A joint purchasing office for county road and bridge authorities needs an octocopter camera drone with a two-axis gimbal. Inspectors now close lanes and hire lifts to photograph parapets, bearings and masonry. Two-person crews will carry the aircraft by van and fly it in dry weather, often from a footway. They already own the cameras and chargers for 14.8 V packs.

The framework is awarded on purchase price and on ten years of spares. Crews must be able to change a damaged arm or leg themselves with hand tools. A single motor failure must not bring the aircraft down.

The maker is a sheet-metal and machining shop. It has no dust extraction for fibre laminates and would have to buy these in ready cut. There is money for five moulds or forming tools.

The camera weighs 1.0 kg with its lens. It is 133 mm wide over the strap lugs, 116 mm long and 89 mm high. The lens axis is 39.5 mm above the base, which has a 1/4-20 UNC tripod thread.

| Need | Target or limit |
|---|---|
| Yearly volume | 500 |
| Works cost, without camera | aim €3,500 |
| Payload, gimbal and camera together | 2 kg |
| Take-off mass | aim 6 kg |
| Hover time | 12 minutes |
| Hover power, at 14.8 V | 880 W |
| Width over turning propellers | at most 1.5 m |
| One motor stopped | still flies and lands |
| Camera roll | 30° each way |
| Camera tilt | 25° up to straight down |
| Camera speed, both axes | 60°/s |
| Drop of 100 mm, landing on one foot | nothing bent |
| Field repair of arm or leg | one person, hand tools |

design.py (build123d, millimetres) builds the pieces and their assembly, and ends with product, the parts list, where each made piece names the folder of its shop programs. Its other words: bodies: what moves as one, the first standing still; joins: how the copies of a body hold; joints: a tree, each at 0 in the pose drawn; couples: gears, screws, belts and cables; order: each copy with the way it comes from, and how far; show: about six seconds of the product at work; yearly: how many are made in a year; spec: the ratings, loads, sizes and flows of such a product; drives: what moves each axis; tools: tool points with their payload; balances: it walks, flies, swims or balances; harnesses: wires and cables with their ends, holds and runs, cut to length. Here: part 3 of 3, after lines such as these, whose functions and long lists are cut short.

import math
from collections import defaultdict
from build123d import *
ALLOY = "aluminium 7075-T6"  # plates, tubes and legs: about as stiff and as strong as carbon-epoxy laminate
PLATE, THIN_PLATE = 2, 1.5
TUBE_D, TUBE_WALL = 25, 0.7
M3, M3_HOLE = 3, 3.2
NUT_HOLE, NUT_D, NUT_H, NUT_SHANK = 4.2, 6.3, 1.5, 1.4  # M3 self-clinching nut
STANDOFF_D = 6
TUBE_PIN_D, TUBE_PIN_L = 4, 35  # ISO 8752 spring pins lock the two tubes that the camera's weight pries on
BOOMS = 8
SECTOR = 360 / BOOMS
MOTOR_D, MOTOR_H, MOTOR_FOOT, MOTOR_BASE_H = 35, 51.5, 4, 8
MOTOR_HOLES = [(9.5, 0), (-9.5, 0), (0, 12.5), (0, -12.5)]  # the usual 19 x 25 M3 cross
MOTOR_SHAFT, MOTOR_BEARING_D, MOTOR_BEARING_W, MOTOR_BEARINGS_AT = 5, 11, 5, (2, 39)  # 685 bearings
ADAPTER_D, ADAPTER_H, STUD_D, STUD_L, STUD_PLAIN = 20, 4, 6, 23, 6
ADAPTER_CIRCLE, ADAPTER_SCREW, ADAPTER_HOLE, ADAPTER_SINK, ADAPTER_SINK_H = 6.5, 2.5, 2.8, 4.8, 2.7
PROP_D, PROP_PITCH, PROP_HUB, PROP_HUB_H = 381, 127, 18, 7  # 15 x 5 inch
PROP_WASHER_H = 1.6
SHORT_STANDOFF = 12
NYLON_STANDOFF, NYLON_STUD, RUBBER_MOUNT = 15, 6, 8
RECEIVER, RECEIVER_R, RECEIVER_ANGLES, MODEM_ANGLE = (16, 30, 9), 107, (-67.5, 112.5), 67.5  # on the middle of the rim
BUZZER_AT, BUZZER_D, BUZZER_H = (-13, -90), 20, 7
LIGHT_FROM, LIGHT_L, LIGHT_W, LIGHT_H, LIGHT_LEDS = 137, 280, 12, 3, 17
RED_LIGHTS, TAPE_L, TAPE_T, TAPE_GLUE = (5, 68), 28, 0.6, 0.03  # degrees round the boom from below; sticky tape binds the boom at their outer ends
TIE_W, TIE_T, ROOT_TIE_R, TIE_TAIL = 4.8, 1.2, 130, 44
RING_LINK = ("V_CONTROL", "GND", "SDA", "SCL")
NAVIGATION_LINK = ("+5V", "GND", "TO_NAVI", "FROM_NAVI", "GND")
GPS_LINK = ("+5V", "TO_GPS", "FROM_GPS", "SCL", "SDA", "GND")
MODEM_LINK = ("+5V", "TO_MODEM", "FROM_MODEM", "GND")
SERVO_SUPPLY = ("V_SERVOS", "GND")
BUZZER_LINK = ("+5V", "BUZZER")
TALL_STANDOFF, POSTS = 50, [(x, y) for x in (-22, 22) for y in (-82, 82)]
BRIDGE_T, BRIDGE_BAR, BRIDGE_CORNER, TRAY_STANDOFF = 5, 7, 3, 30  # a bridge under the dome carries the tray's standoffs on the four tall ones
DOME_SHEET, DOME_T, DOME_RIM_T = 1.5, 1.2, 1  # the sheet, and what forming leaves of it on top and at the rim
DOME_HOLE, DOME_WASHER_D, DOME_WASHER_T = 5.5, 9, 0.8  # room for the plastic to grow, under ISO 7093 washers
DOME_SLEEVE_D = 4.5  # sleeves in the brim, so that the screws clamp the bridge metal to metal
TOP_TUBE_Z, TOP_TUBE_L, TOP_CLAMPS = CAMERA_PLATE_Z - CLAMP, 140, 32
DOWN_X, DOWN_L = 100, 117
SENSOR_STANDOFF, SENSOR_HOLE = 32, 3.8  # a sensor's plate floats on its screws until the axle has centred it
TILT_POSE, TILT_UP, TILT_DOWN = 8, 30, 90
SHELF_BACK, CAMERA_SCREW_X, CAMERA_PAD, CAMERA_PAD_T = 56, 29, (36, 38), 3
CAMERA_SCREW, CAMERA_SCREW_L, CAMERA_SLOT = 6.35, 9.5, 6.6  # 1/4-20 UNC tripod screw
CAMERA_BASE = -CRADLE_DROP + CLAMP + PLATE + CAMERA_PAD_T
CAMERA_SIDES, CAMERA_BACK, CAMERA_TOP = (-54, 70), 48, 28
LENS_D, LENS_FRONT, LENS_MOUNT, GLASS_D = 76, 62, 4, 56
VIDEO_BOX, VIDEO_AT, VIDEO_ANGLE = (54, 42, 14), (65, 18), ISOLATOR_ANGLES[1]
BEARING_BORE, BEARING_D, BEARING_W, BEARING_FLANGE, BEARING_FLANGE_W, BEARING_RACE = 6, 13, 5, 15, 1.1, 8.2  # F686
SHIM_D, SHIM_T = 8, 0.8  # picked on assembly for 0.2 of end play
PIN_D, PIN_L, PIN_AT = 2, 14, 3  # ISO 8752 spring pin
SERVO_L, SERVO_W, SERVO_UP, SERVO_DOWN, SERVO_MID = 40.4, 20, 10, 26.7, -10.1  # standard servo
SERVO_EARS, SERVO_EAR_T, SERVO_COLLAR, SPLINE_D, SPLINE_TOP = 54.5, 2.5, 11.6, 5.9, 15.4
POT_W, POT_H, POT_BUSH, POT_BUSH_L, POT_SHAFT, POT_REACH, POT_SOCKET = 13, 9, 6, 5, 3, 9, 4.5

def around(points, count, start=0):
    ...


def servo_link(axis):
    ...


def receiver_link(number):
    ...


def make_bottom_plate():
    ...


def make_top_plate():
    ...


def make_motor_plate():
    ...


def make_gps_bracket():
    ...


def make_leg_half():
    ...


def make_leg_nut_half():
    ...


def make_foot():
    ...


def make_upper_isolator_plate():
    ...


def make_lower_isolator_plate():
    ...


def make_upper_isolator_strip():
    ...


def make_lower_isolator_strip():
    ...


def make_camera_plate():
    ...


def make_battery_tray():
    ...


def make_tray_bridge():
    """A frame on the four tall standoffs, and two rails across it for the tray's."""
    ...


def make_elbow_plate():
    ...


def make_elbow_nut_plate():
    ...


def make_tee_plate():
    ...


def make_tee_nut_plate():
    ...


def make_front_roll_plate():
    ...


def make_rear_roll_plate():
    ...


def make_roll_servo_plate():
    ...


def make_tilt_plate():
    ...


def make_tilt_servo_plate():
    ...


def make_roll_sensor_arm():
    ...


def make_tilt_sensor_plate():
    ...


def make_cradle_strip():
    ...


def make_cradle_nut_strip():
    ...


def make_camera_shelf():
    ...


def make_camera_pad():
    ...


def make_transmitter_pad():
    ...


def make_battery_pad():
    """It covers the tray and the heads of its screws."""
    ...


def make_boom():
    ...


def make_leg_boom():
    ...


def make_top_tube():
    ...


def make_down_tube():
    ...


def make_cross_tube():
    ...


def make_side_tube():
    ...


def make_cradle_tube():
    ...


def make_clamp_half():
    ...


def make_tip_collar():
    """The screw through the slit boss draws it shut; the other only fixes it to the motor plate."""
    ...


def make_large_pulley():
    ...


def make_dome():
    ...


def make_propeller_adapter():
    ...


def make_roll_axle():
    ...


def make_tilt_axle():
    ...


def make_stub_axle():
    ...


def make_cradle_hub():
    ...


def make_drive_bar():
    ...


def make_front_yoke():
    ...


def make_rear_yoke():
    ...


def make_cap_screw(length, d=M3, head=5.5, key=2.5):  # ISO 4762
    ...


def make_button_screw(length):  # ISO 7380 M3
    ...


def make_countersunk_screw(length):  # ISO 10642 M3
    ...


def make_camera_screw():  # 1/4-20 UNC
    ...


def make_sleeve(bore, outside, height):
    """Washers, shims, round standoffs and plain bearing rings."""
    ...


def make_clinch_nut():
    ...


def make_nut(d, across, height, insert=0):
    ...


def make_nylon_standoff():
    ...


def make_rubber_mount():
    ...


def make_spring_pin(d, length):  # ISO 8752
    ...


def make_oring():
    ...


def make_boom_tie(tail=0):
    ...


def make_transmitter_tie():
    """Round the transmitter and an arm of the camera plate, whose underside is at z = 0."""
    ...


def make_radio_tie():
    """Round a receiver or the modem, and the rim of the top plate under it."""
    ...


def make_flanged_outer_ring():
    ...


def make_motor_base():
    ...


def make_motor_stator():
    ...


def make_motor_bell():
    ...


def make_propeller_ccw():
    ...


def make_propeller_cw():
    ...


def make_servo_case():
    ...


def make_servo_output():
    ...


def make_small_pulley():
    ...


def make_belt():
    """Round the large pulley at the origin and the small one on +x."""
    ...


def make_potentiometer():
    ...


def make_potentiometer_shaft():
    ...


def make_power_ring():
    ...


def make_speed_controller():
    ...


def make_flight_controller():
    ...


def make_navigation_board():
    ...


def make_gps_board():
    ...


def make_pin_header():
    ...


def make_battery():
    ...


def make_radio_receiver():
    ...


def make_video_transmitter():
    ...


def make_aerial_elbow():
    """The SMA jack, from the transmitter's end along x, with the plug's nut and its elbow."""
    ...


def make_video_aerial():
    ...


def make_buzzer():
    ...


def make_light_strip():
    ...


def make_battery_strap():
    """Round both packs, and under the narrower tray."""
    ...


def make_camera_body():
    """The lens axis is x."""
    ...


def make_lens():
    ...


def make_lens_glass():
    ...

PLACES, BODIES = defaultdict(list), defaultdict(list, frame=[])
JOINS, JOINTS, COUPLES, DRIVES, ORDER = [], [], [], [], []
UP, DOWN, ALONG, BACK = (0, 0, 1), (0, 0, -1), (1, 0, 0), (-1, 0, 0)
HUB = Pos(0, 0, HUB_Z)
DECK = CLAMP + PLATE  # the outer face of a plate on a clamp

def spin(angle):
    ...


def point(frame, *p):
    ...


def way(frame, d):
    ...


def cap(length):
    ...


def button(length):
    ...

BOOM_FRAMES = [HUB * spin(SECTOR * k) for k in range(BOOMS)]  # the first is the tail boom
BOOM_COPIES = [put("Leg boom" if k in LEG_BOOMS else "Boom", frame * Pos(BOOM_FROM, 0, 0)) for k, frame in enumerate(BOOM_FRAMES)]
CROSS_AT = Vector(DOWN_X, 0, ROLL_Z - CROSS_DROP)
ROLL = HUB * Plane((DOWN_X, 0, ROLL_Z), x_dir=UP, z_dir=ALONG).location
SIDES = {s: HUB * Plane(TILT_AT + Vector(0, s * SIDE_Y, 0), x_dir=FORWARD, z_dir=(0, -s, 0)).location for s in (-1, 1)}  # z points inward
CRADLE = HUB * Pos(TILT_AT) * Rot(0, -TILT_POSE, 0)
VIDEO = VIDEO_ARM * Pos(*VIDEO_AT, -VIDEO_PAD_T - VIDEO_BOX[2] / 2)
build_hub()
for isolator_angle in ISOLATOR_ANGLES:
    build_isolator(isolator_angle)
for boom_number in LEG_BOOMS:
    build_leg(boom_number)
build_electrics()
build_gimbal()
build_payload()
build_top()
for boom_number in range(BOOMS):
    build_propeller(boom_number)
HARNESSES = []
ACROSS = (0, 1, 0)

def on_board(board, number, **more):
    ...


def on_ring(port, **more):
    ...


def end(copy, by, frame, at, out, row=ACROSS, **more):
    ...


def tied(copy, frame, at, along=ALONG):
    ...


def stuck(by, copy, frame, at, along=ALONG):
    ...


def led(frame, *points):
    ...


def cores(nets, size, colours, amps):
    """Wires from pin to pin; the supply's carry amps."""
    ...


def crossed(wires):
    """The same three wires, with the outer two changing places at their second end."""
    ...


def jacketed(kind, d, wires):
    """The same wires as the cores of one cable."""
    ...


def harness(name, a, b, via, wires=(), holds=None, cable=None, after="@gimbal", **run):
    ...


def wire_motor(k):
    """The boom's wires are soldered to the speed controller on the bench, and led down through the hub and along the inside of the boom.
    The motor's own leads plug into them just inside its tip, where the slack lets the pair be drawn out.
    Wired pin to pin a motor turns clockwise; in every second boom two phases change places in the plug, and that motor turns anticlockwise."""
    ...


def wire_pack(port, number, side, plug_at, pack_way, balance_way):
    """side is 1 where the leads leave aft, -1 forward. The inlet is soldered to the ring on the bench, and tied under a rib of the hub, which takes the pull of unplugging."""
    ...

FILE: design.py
def wire_boards():
    flight, navigation, stack = "Flight controller-1", "Navigation board-1", HUB * spin(SECTOR)
    harness("Control", on_ring("Control"), on_board(flight, 1), [60, *led(HUB, (34, 58, 55), (27, 40, 49))], cores(RING_LINK, "AWG26", "red black blue yellow", 0.3))
    harness("Servo supply", on_ring("Servos", keyed="marked SERVOS"), on_board(flight, 8), [62, *led(HUB, (62, 24, 55), (44, 26, 50))], cores(SERVO_SUPPLY, "AWG24", "red black", 1.3))
    harness("Navigation", on_board(flight, 6), on_board(navigation, 1), [35, *led(stack, (-8, 41, 52))], cores(NAVIGATION_LINK, "AWG28", "red black green white black", 0.3))
    ribbon = jacketed("ribbon 6-way 1.0 pitch", 0.75, cores(GPS_LINK, "AWG28", "red brown orange yellow green blue", 0.08))
    harness("GPS", on_board(navigation, 2), on_board("GPS board-1", 1), [172, *led(HUB, (50, -26, 58), (90, -25, 47), (140, -18, 28))], cable=ribbon)
    radio_socket, on_rib = (3, RECEIVER[1] / 2, RECEIVER[2] - 3), lambda k: {"rib": tied("Top plate-1", BOOM_FRAMES[k], (96, -13, DECK + 1.3))}
    for n, k in ((1, 7), (2, 3)):
        socket = end(f"Radio receiver-{n}", "JST GH 3", PLACES["Radio receiver"][n - 1], radio_socket, ACROSS, ALONG)
        via = [92, *led(BOOM_FRAMES[k], (60, -14, 45), (88, -21, 36)), "rib", 38, *led(BOOM_FRAMES[k], (110, -8, 23))]
        harness(f"Receiver {n}", on_board(flight, 3 + n), socket, via, cores(receiver_link(n), "AWG28", "orange black grey", 0.04), on_rib(k))
    modem = end("Radio modem-1", "JST GH 4", PLACES["Radio modem"][0], radio_socket, ACROSS, ALONG)
    via = [118, *led(BOOM_FRAMES[2], (50, -16, 56), (93, -14, 42)), "rib", 38, *led(BOOM_FRAMES[2], (110, -8, 23))]
    harness("Modem", on_board(navigation, 3, keyed="marked MODEM"), modem, via, cores(MODEM_LINK, "AWG28", "red green white black", 0.1), on_rib(2))
    box = HUB * spin(RECEIVER_ANGLES[0]) * Pos(RECEIVER_R + RECEIVER[0] / 2, 0, DECK + RECEIVER[2] / 2)
    for name, y, length, path in (("Short aerial", 8, 85, [(64, -103, 27), (72, -100, 45), (58, -100, 89)]), ("Long aerial", 12, 150, [(72, -100, 34), (82, -100, 81), (106, -100, 119), (130, -100, 140)])):
        tip = end(None, "open", HUB, path[-1], (Vector(path[-2]) - path[-1]).normalized())
        harness(name, end("Radio receiver-1", "lead", box, (0, y, 0), ALONG), tip, [length, *led(HUB, *path[:-1])], cable={"kind": "white coax", "d": 1.4}, dressed=True)
    buzzer = end("Buzzer-1", "lead", HUB * Pos(*BUZZER_AT, -DECK), (-BUZZER_D / 2, 0, -BUZZER_H / 2), BACK, pitch=1.2)
    harness("Buzzer", on_board(flight, 7), buzzer, [145, *led(BOOM_FRAMES[5], (48, 7, 45), (76, 10, 45), (86, 30, 32), (86, 36, -10))], cores(BUZZER_LINK, "AWG28", "red black", 0.02), cover="twisted")
    strip = lambda colour, n, by, x, out: end(f"{colour} light strip-{n}", by, PLACES[f"{colour} light strip"][n - 1], (x, 0, -(TUBE_D + LIGHT_H) / 2), out, pitch=1.5)
    light = lambda colour, strips: cores((f"V_{colour.upper()}", "GND"), "AWG26", "red black", 0.13 * strips)
    for colour, k, side, y in (("Red", 6, -1, 31), ("Green", 2, 1, 15)):
        path = led(BOOM_FRAMES[k], (82, side * y, 51), (114, side * 22, 30), (122, side * 19, 0), (126, side * 6, -15))
        harness(f"{colour} light", on_ring(colour), strip(colour, 1, "lead", 0, BACK), [135, *path], light(colour, len(PLACES[f"{colour} light strip"])), cover="twisted")
    harness("Red link", *[strip("Red", n, "solder", LIGHT_L, ALONG) for n in (1, 2)], [36, *led(BOOM_FRAMES[6] * Rot(sum(RED_LIGHTS) / 2, 0, 0), (LIGHT_FROM + LIGHT_L + 14, 0, -18))], light("Red", 1), cover="sleeve")


def wire_gimbal():
    tail, boom = SERVO_MID - SERVO_L / 2, BOOM_FRAMES[7]
    roll, tilt = PLACES["Servo case"]
    lead = lambda n, frame, y: end(f"Servo case-{n}", "lead", frame, (tail, y, 4 - SERVO_DOWN), BACK, pitch=1.4)
    lugs = lambda n, out: end(f"Potentiometer-{n}", "solder", PLACES["Potentiometer"][n - 1] * spin(out), (POT_W / 2, 0, POT_H / 2), ALONG, pitch=2.54)
    servo_wires = lambda axis: jacketed("red 3xAWG24 flex cable", 3.1, cores(servo_link(axis), "AWG24", "brown red orange", 1.5))  # a twisted servo lead
    track = cores(("+REF", "WIPER", "GND"), "AWG28", "red yellow black", 0.01)
    feedback = lambda wires: jacketed("3xAWG28 flex cable", 2.3, wires)
    cross, down = HUB * Pos(CROSS_AT), HUB * Pos(DOWN_X, 0, 0)

    holds = {"boom": tied(BOOM_COPIES[7], boom, (139, 10.1, 10.1)), "down": stuck("tape", "Down tube-1", down, (14.3, 0, TOP_TUBE_Z), ACROSS)}
    via = [110, *led(boom, (55, 7.5, 45), (93, 9, 43), (114, 10, 22)), "boom", 185, *led(HUB, (120, -97, 4), (132, -82, -18), (139, -52, -62), (137, -42, -81), (124, -30, -67)), "down", 75, *led(HUB, (108, 28, -58), (93, 36, -66))]
    harness("Roll servo", on_board("Flight controller-1", 2, keyed="marked ROLL"), lead(1, roll, 4), via, holds=holds, cable=servo_wires("roll"))
    holds = {"rim": tied("Top plate-1", HUB * spin(-SECTOR / 2), (107, -6, DECK + 1.8), ACROSS), "down": tied("Down tube-1", down, (-10.1, -10.1, -101), DOWN), "cross": tied("Cross tube-1", cross, (0, -75, 14.3), (0, -1, 0))}
    via = [100, *led(boom, (60, -1, 46), (88, 10, 48), (103, 18, 27)), "rim", 210, *led(HUB, (116, -33, 12), (124, -42, -20), (112, -50, -50), (96, -34, -66), (90, -18, -82)), "down", 140, *led(HUB, (86, -26, -130), (92, -42, -160)), "cross", 122, *led(cross, (-24, -92, 6), (-26, -92, -20), (-18, -108, -34))]
    harness("Tilt servo", on_board("Flight controller-1", 3, keyed="marked TILT"), lead(2, tilt, -4), via, holds=holds, cable=servo_wires("tilt"))

    # The roll potentiometer faces its servo and so turns the other way: the ends of its track change places. The tilt potentiometer points the way its servo does.
    harness("Roll feedback", lead(1, roll, -4), lugs(1, -90), [150, *led(HUB, (92, 40, -73), (108, 50, -78), (140, 36, -88), (156, 8, -98)), "arm", 70, *led(HUB, (160, 16, -148), (157, 24, -163))], holds={"arm": tied("Roll sensor arm-1", ROLL, (42, 0, DECK + SENSOR_STANDOFF + PLATE + 1.2), BACK)}, cable=feedback(crossed(track)))
    holds = {"near": tied("Cross tube-1", cross, (0, -60, -13.7), ACROSS), "far": tied("Cross tube-1", cross, (0, 70, -13.7), ACROSS), "side": tied("Side tube-2", SIDES[1], (-61, 0, -13.7))}
    via = [110, *led(cross, (-12, -112, -36)), "near", 140, *led(cross, (0, 0, -26)), "far", 155, *led(cross, (-10, 130, -26)), *led(SIDES[1], (-95, 0, -24)), "side", 70, *led(SIDES[1], (-42, 0, -18), (-20, 0, -15))]
    harness("Tilt feedback", lead(2, tilt, 4), lugs(2, 180), via, holds=holds, cable=feedback(track))

    side = VIDEO_BOX[1] / 2
    via = [85, *led(HUB, (-78, -22, 52), (-104, -14, 32)), "boom", 135, *led(HUB, (-131, -16, -2), (-120, -6, -25), (-96, 36, -44))]
    harness("Video supply", on_ring("Video"), end("Video transmitter-1", "JST PH 2", VIDEO, (5, side, 1), ACROSS, ALONG), via, cores(("V_VIDEO", "GND"), "AWG26", "red black", 0.2), {"boom": tied(BOOM_COPIES[4], BOOM_FRAMES[4], (122, 9.8, 9.8))}, after="Camera body-1", cover="twisted")
    camera = end("Camera body-1", "jack", CRADLE, (24, CAMERA_SIDES[1], 4), ACROSS, UP, exit=way(CRADLE, ALONG))
    path = led(HUB, (35, 62, -56), (85, 74, -78), (88, 86, -118))
    harness("Video signal", end("Video transmitter-1", "JST PH 3", VIDEO, (-18, -side, 1), (0, -1, 0), ALONG), camera, [255, *path], cable={"kind": "2x0.08 screened robot cable", "d": 2.6, "cores": [["VIDEO", "1", "1", "yellow", 0.02], ["GND", "2", "2", "black", 0.02]]}, after="Camera body-1")


for boom_number in range(BOOMS):
    wire_motor(boom_number)
wire_pack("Rear pack", 1, 1, Pos(136, -4, 48) * Rot(0, -72, 0), [90, (134, -42, 106)], [85, (130, -20, 112), (168, -34, 90)])
wire_pack("Front pack", 2, -1, Pos(143, 0, 45) * Rot(0, -60, 0), [110, (-116, 24, 106), (-142, 50, 90)], [60, (-108, 40, 104), (-118, 46, 76)])
wire_boards()
wire_gimbal()


def copies(piece, part):
    return [place * part for place in PLACES[piece]]


if __name__ == "__main__":
    assembly = Compound(children=[
        *copies("Bottom plate", make_bottom_plate()),  # Bottom plate
        *copies("Top plate", make_top_plate()),  # Top plate
        *copies("Motor plate", make_motor_plate()),  # Motor plate
        *copies("GPS bracket", make_gps_bracket()),  # GPS bracket
        *copies("Leg half", make_leg_half()),  # Leg half
        *copies("Leg nut half", make_leg_nut_half()),  # Leg nut half
        *copies("Foot", make_foot()),  # Foot
        *copies("Upper isolator plate", make_upper_isolator_plate()),  # Upper isolator plate
        *copies("Lower isolator plate", make_lower_isolator_plate()),  # Lower isolator plate
        *copies("Upper isolator strip", make_upper_isolator_strip()),  # Upper isolator strip
        *copies("Lower isolator strip", make_lower_isolator_strip()),  # Lower isolator strip
        *copies("Camera plate", make_camera_plate()),  # Camera plate
        *copies("Battery tray", make_battery_tray()),  # Battery tray
        *copies("Tray bridge", make_tray_bridge()),  # Tray bridge
        *copies("Elbow plate", make_elbow_plate()),  # Elbow plate
        *copies("Elbow nut plate", make_elbow_nut_plate()),  # Elbow nut plate
        *copies("Tee plate", make_tee_plate()),  # Tee plate
        *copies("Tee nut plate", make_tee_nut_plate()),  # Tee nut plate
        *copies("Front roll plate", make_front_roll_plate()),  # Front roll plate
        *copies("Rear roll plate", make_rear_roll_plate()),  # Rear roll plate
        *copies("Roll servo plate", make_roll_servo_plate()),  # Roll servo plate
        *copies("Tilt plate", make_tilt_plate()),  # Tilt plate
        *copies("Tilt servo plate", make_tilt_servo_plate()),  # Tilt servo plate
        *copies("Front yoke", make_front_yoke()),  # Front yoke
        *copies("Rear yoke", make_rear_yoke()),  # Rear yoke
        *copies("Roll sensor arm", make_roll_sensor_arm()),  # Roll sensor arm
        *copies("Tilt sensor plate", make_tilt_sensor_plate()),  # Tilt sensor plate
        *copies("Cradle strip", make_cradle_strip()),  # Cradle strip
        *copies("Cradle nut strip", make_cradle_nut_strip()),  # Cradle nut strip
        *copies("Camera shelf", make_camera_shelf()),  # Camera shelf
        *copies("Camera pad", make_camera_pad()),  # Camera pad
        *copies("Battery pad", make_battery_pad()),  # Battery pad
        *copies("Transmitter pad", make_transmitter_pad()),  # Transmitter pad
        *copies("Boom", make_boom()),  # Boom
        *copies("Leg boom", make_leg_boom()),  # Leg boom
        *copies("Top tube", make_top_tube()),  # Top tube
        *copies("Down tube", make_down_tube()),  # Down tube
        *copies("Cross tube", make_cross_tube()),  # Cross tube
        *copies("Side tube", make_side_tube()),  # Side tube
        *copies("Cradle tube", make_cradle_tube()),  # Cradle tube
        *copies("Clamp half", make_clamp_half()),  # Clamp half
        *copies("Tip collar", make_tip_collar()),  # Tip collar
        *copies("Large pulley", make_large_pulley()),  # Large pulley
        *copies("Dome", make_dome()),  # Dome
        *copies("Propeller adapter", make_propeller_adapter()),  # Propeller adapter
        *copies("Roll axle", make_roll_axle()),  # Roll axle
        *copies("Tilt axle", make_tilt_axle()),  # Tilt axle
        *copies("Stub axle", make_stub_axle()),  # Stub axle
        *copies("Cradle hub", make_cradle_hub()),  # Cradle hub
        *copies("Drive bar", make_drive_bar()),  # Drive bar
        *copies("Power ring", make_power_ring()),  # Power ring
        *copies("Speed controller", make_speed_controller()),  # Speed controller
        *copies("Flight controller", make_flight_controller()),  # Flight controller
        *copies("Navigation board", make_navigation_board()),  # Navigation board
        *copies("GPS board", make_gps_board()),  # GPS board
        *copies("Pin header", make_pin_header()),  # Pin header
        *copies("Motor base", make_motor_base()),  # Motor base
        *copies("Motor stator", make_motor_stator()),  # Motor stator
        *copies("Motor bell", make_motor_bell()),  # Motor bell
        *copies("Propeller CW", make_propeller_cw()),  # Propeller CW
        *copies("Propeller CCW", make_propeller_ccw()),  # Propeller CCW
        *copies("Servo case", make_servo_case()),  # Servo case
        *copies("Servo output", make_servo_output()),  # Servo output
        *copies("Small pulley", make_small_pulley()),  # Small pulley
        *copies("Belt", make_belt()),  # Belt
        *copies("Potentiometer", make_potentiometer()),  # Potentiometer
        *copies("Potentiometer shaft", make_potentiometer_shaft()),  # Potentiometer shaft
        *copies("Battery", make_battery()),  # Battery
        *copies("Battery strap", make_battery_strap()),  # Battery strap
        *copies("Radio receiver", make_radio_receiver()),  # Radio receiver
        *copies("Radio modem", make_radio_receiver()),  # Radio modem
        *copies("Radio tie", make_radio_tie()),  # Radio tie
        *copies("Video transmitter", make_video_transmitter()),  # Video transmitter
        *copies("Aerial elbow", make_aerial_elbow()),  # Aerial elbow
        *copies("Video aerial", make_video_aerial()),  # Video aerial
        *copies("Transmitter tie", make_transmitter_tie()),  # Transmitter tie
        *copies("Buzzer", make_buzzer()),  # Buzzer
        *copies("Camera body", make_camera_body()),  # Camera body
        *copies("Lens glass", make_lens_glass()),  # Lens glass
        *copies("Camera screw", make_camera_screw()),  # Camera screw
        *copies("Nylon standoff", make_nylon_standoff()),  # Nylon standoff
        *copies("Rubber mount", make_rubber_mount()),  # Rubber mount
        *copies("Spring pin", make_spring_pin(PIN_D, PIN_L)),  # Spring pin
        *copies("Tube pin", make_spring_pin(TUBE_PIN_D, TUBE_PIN_L)),  # Tube pin
        *copies("Camera lens", make_lens()),  # Camera lens
        *copies("Red light strip", make_light_strip()),  # Red light strip
        *copies("Green light strip", make_light_strip()),  # Green light strip
        *copies("Tape wrap", make_sleeve(TUBE_D + 2 * TAPE_GLUE, TUBE_D + 2 * TAPE_T, TAPE_L)),  # Tape wrap
        *copies("Cable tie", make_boom_tie()),  # Cable tie
        *copies("Uncut cable tie", make_boom_tie(TIE_TAIL)),  # Uncut cable tie
        *copies("Isolator ring", make_oring()),  # Isolator ring
        *copies("Motor bearing", make_sleeve(MOTOR_SHAFT, MOTOR_BEARING_D, MOTOR_BEARING_W)),  # Motor bearing
        *copies("Bearing outer ring", make_flanged_outer_ring()),  # Bearing outer ring
        *copies("Bearing inner ring", make_sleeve(BEARING_BORE, BEARING_RACE, BEARING_W)),  # Bearing inner ring
        *copies("Shim", make_sleeve(BEARING_BORE + 0.05, SHIM_D, SHIM_T)),  # Shim
        *copies("Dome sleeve", make_sleeve(M3_HOLE, DOME_SLEEVE_D, DOME_RIM_T)),  # Dome sleeve
        *copies("Dome washer", make_sleeve(M3_HOLE, DOME_WASHER_D, DOME_WASHER_T)),  # Dome washer
        *copies("Standoff 50", make_sleeve(M3, STANDOFF_D, TALL_STANDOFF)),  # Standoff 50
        *copies("Standoff 32", make_sleeve(M3, STANDOFF_D, SENSOR_STANDOFF)),  # Standoff 32
        *copies("Standoff 30", make_sleeve(M3, STANDOFF_D, TRAY_STANDOFF)),  # Standoff 30
        *copies("Standoff 12", make_sleeve(M3, STANDOFF_D, SHORT_STANDOFF)),  # Standoff 12
        *copies("Clinch nut", make_clinch_nut()),  # Clinch nut
        *copies("Propeller washer", make_sleeve(6.4, PROP_HUB, PROP_WASHER_H)),  # Propeller washer
        *copies("Propeller lock nut", make_nut(STUD_D, 10, 5.2, 1.8)),  # Propeller lock nut
        *copies("Lock nut M3", make_nut(M3, 5.5, 2.4, 1.6)),  # Lock nut M3
        *copies("Nylon nut", make_nut(M3, 5.5, 2.4)),  # Nylon nut
        *copies("Potentiometer nut", make_nut(POT_BUSH, 8, 2)),  # Potentiometer nut
        *copies("Cap screw M2.5x6, thread lock", make_cap_screw(6, ADAPTER_SCREW, 4.5, 2)),  # Cap screw M2.5x6, thread lock
        *copies("Cap screw M3x35, thread lock", make_cap_screw(35)),  # Cap screw M3x35, thread lock
        *copies("Cap screw M3x40, thread lock", make_cap_screw(40)),  # Cap screw M3x40, thread lock
        *copies("Cap screw M3x45, thread lock", make_cap_screw(45)),  # Cap screw M3x45, thread lock
        *copies("Button screw M3x6, thread lock", make_button_screw(6)),  # Button screw M3x6, thread lock
        *copies("Button screw M3x8, thread lock", make_button_screw(8)),  # Button screw M3x8, thread lock
        *copies("Button screw M3x10, thread lock", make_button_screw(10)),  # Button screw M3x10, thread lock
        *copies("Countersunk screw M3x10, nylon patch", make_countersunk_screw(10)),  # Countersunk screw M3x10, nylon patch
        *copies("Button screw M3x8", make_button_screw(8)),  # Button screw M3x8
        *copies("Button screw M3x12, nylon patch", make_button_screw(12)),  # Button screw M3x12, nylon patch
    ])


def made(names, material, finish, **more):
    return {name: {"folder": name.lower().replace(" ", "_"), "material": material, "finish": finish, **more} for name in names}


def bought(name, material, finish, grams, *threads, **more):
    return {"bought": name, "material": material, "finish": finish, "grams": grams, **({"threads": list(threads)} if threads else {}), **more}


def thread(start, end, at=(0, 0), d=M3, pitch=0.5, male=False):
    return {"male": male, "d": d, "pitch": pitch, "from": [*at, start], "to": [*at, end]}


BLACK = "black anodised"
MOTOR = "brushless outrunner motor 2828, 35 mm bell, 600 KV, 14.8 V 350 W, 12N14P"
SERVO = "digital hobby servo standard, metal gears, no end stop, for an outside potentiometer, 5 V, 0.75 N m and 1.5 A at stall"
POT = "rotary potentiometer 5k linear, 13 mm square, split knurled 3 mm shaft"
GIMBAL_BEARING = "flanged ball bearing F686ZZ, 6 x 13 x 5"
CAMERA = "system camera with wide-angle zoom lens and its own battery"
TRANSMITTER = "video transmitter 5.8 GHz with whip aerial, for 14.8 V, 3 W"

product = {
    "name": "Octocopter camera drone with two-axis gimbal",
    "yearly": 500,
    "pieces": {
        **made(["Bottom plate", "Top plate", "Motor plate", "GPS bracket", "Camera plate", "Battery tray", "Tray bridge", "Elbow plate", "Elbow nut plate", "Tee plate", "Tee nut plate"], ALLOY, BLACK),
        **made(["Upper isolator plate", "Lower isolator plate", "Upper isolator strip", "Lower isolator strip"], ALLOY, BLACK),
        **made(["Front roll plate", "Rear roll plate", "Roll servo plate", "Tilt plate", "Tilt servo plate", "Front yoke", "Rear yoke"], ALLOY, BLACK),
        **made(["Roll sensor arm", "Tilt sensor plate", "Cradle strip", "Cradle nut strip", "Camera shelf"], ALLOY, BLACK),
        **made(["Boom", "Leg boom", "Top tube", "Down tube", "Cross tube", "Side tube", "Cradle tube"], ALLOY, BLACK),
        **made(["Leg half", "Leg nut half", "Foot"], ALLOY, "dark grey anodised"),
        **made(["Camera pad"], "rubber EPDM", "black rubber"),
        **made(["Battery pad", "Transmitter pad"], "rubber EPDM", "black rubber"),
        **made(["Clamp half", "Tip collar"], "PA6-GF30", "black plastic"),
        **made(["Large pulley"], "acetal (POM)", "#333436 plastic"),
        **made(["Dome"], "PC", "clear"),
        **made(["Propeller adapter"], ALLOY, BLACK, threads=[thread(ADAPTER_H + STUD_PLAIN, ADAPTER_H + STUD_L, d=STUD_D, pitch=1, male=True)]),
        **made(["Cradle hub"], "aluminium 6061-T6", "aluminium"),
        **made(["Drive bar"], "aluminium 6061-T6", "aluminium"),
        **made(["Roll axle", "Tilt axle", "Stub axle"], "stainless steel 303", "stainless steel"),
        **made(["Power ring", "Speed controller", "Flight controller", "Navigation board", "GPS board"], "FR4", "black"),
        "Pin header": bought("pin header 2 x 8, 2.54 pitch, 4 A a pin", "brass", "black plastic", 1),
        "Motor base": bought(MOTOR, "aluminium", "black anodised", 14, *[thread(0, MOTOR_FOOT, p) for p in MOTOR_HOLES]),
        "Motor stator": bought(MOTOR, "copper on silicon steel", "copper", 74),
        "Motor bearing": bought(MOTOR, "bearing steel", "steel", 2),
        "Motor bell": bought(MOTOR, "aluminium and steel", "#343a46 paint", 66, *[thread(MOTOR_H, MOTOR_H - 6, p, ADAPTER_SCREW, 0.45) for p in around([(ADAPTER_CIRCLE, 0)], 3)]),
        "Propeller CW": bought("propeller 15 x 5, two blades, clockwise", "carbon-filled nylon", "#3a3a3a plastic", 30),
        "Propeller CCW": bought("propeller 15 x 5, two blades, anticlockwise", "carbon-filled nylon", "#3a3a3a plastic", 30),
        "Servo case": bought(SERVO, "PA6, glass-filled", "black plastic", 54),
        "Servo output": bought(SERVO, "steel", "steel", 2, thread(SPLINE_TOP, SPLINE_TOP - 5)),
        "Small pulley": bought("timing pulley HTD 3M, 18 teeth, 9 mm belt, bore for the 25-tooth servo spline", "aluminium 6061", "grey anodised", 6),
        "Belt": bought("timing belt HTD 3M, 3 mm pitch, 9 wide, endless, 300 long, 100 teeth", "rubber", "black rubber", 6, flexible=True),
        "Potentiometer": bought(POT, "PBT", "#1f6fd0 plastic", 4, thread(0, -POT_BUSH_L, d=POT_BUSH, pitch=0.75, male=True)),
        "Potentiometer shaft": bought(POT, "stainless steel", "steel", 0.5),
        "Potentiometer nut": bought("panel nut M6 x 0.75, 8 across flats", "stainless steel", "steel", 0.5, thread(0, 2, d=POT_BUSH, pitch=0.75)),
        "Bearing outer ring": bought(GIMBAL_BEARING, "stainless steel", "steel", 2.2),
        "Bearing inner ring": bought(GIMBAL_BEARING, "stainless steel", "steel", 0.8),
        "Shim": bought("shim ring 6 x 8 x 0.8", "stainless steel", "steel", 0.1),
        "Spring pin": bought("spring pin ISO 8752 2 x 14", "stainless spring steel", "steel", 0.2),
        "Tube pin": bought("spring pin ISO 8752 4 x 35", "stainless spring steel", "steel", 2.2),
        "Battery": bought("lithium polymer battery 4S, 14.8 V 7 Ah 25 C, with leads and balance plug", "lithium polymer cells in shrink sleeve", "#4650a8 plastic", 660),
        "Battery strap": bought("hook-and-loop strap 20 x 400 with buckle", "fabric", "black fabric", 8, flexible=True),
        "Radio receiver": bought("radio control receiver 2.4 GHz with pulse-train output, 5 V 0.2 W", "ABS", "black plastic", 8),
        "Radio modem": bought("serial radio modem 868 MHz with built-in aerial, 5 V 0.5 W", "ABS", "black plastic", 8),
        "Video transmitter": bought(TRANSMITTER, "aluminium", "black anodised", 45),
        "Aerial elbow": bought(TRANSMITTER, "brass, gold-plated", "gold", 5),
        "Video aerial": bought(TRANSMITTER, "TPU", "black plastic", 7),
        "Buzzer": bought("piezo buzzer 20 mm with leads, 5 V 0.1 W", "PBT", "black plastic", 4),
        "Red light strip": bought("LED strip, red, sleeved and self-adhesive, 280 long, 12 V 1.5 W", "polyurethane", "#ff2a20 plastic", 12),
        "Green light strip": bought("LED strip, green, sleeved and self-adhesive, 280 long, 12 V 1.5 W", "polyurethane", "#30d070 plastic", 12),
        **{name: bought("cable tie 4.8 x 140, nylon, 220 N", "PA6", "white plastic", 1, flexible=True) for name in ("Cable tie", "Uncut cable tie")},
        **{name: bought("cable tie 4.8 x 200, black nylon, 220 N", "PA6", "black plastic", 1, flexible=True) for name in ("Transmitter tie", "Radio tie")},
        "Tape wrap": bought("insulating tape, black, four turns", "PVC", "black plastic", 1.5, flexible=True),
        "Camera body": bought(CAMERA, "PC", "black plastic", 570, thread(CAMERA_BASE, CAMERA_BASE + 6, (CAMERA_SCREW_X, 0), CAMERA_SCREW, 1.27)),
        "Camera lens": bought(CAMERA, "PC", "#262426 plastic", 390),
        "Lens glass": bought(CAMERA, "glass", "#7f9db5 paint", 40),
        "Camera screw": bought("camera screw 1/4-20 UNC x 9.5", "stainless steel", "steel", 6, thread(0, -CAMERA_SCREW_L, d=CAMERA_SCREW, pitch=1.27, male=True)),
        "Isolator ring": {"bought": "ORING 9x2.5", "material": "silicone", "finish": "#a8362c rubber"},
        "Clinch nut": bought("self-clinching nut M3 with knurled ring, hardened for sheet to 90 HRB, for a 4.2 hole", "stainless steel", "steel", 0.35, thread(NUT_H, -NUT_SHANK)),
        "Nylon standoff": bought("male-female hexagon standoff M3 x 15 + 6, nylon", "PA6", "black plastic", 0.45, thread(0, NYLON_STUD + 1), thread(NYLON_STANDOFF, NYLON_STANDOFF + NYLON_STUD, male=True)),
        "Nylon nut": bought("hexagon nut M3, nylon", "PA6", "black plastic", 0.06, thread(0, 2.4)),
        "Rubber mount": bought("rubber buffer mount 8 x 8 M3, stud 6 mm and tapped hole", "rubber", "black rubber", 1.5, thread(0, 5), thread(RUBBER_MOUNT, RUBBER_MOUNT + NYLON_STUD, male=True)),
        **{f"Standoff {n}": bought(f"aluminium round standoff M3 x {n}, threaded, outside 6", "aluminium", "aluminium", round(0.057 * n, 1), thread(0, n)) for n in (SHORT_STANDOFF, TRAY_STANDOFF, SENSOR_STANDOFF, TALL_STANDOFF)},
        "Dome sleeve": bought("stainless round spacer M3 x 1, plain, outside 4.5", "stainless steel", "stainless steel", 0.06),
        "Dome washer": bought("large washer ISO 7093 M3, 9 x 0.8, stainless", "stainless steel", "stainless steel", 0.35),
        "Propeller washer": bought("large washer ISO 7093 M6, aluminium", "aluminium", "black anodised", 1),
        "Propeller lock nut": {"bought": "ISO7040 M6", "finish": "black zinc steel"},
        "Lock nut M3": {"bought": "ISO10511 M3", "finish": "stainless steel"},
        "Cap screw M2.5x6, thread lock": {"bought": "ISO4762 M2.5x6", "finish": "stainless steel"},
        **{cap(n): {"bought": f"ISO4762 M3x{n}", "finish": "stainless steel"} for n in (35, 40, 45)},
        **{button(n): {"bought": f"ISO7380 M3x{n}", "finish": "stainless steel"} for n in (6, 8, 10)},
        "Countersunk screw M3x10, nylon patch": {"bought": "ISO10642 M3x10", "finish": "stainless steel"},
        "Button screw M3x8": {"bought": "ISO7380 M3x8", "finish": "stainless steel"},  # dry: the nylon standoff grips it
        "Button screw M3x12, nylon patch": {"bought": "ISO7380 M3x12", "finish": "stainless steel"},  # liquid thread lock would crack the dome
    },
    "bodies": dict(BODIES),
    "joins": JOINS,
    "joints": JOINTS,
    "couples": COUPLES,
    "drives": DRIVES,
    "tools": [{"on": "Camera body-1", "at": point(CRADLE, LENS_MOUNT, 0, 0), "payload_kg": 2}],
    "balances": True,
    "harnesses": HARNESSES,
    "order": ORDER,
    "show": [
        {"move": {**{f"rotor {k + 1}": (1 if k % 2 else -1) * 1080 * n for k in range(BOOMS)}, "roll": roll, "tilt": tilt}, "seconds": 1.5, "steady": True}
        for n, (roll, tilt) in enumerate([(0, TILT_DOWN - TILT_POSE), (25, 30), (-25, -25), (0, 0)], 1)
    ],
    "spec": {"grams": 6000, "volts": 14.8, "watts": 880, "run_hours": 0.2, "use": "outdoor"},
}
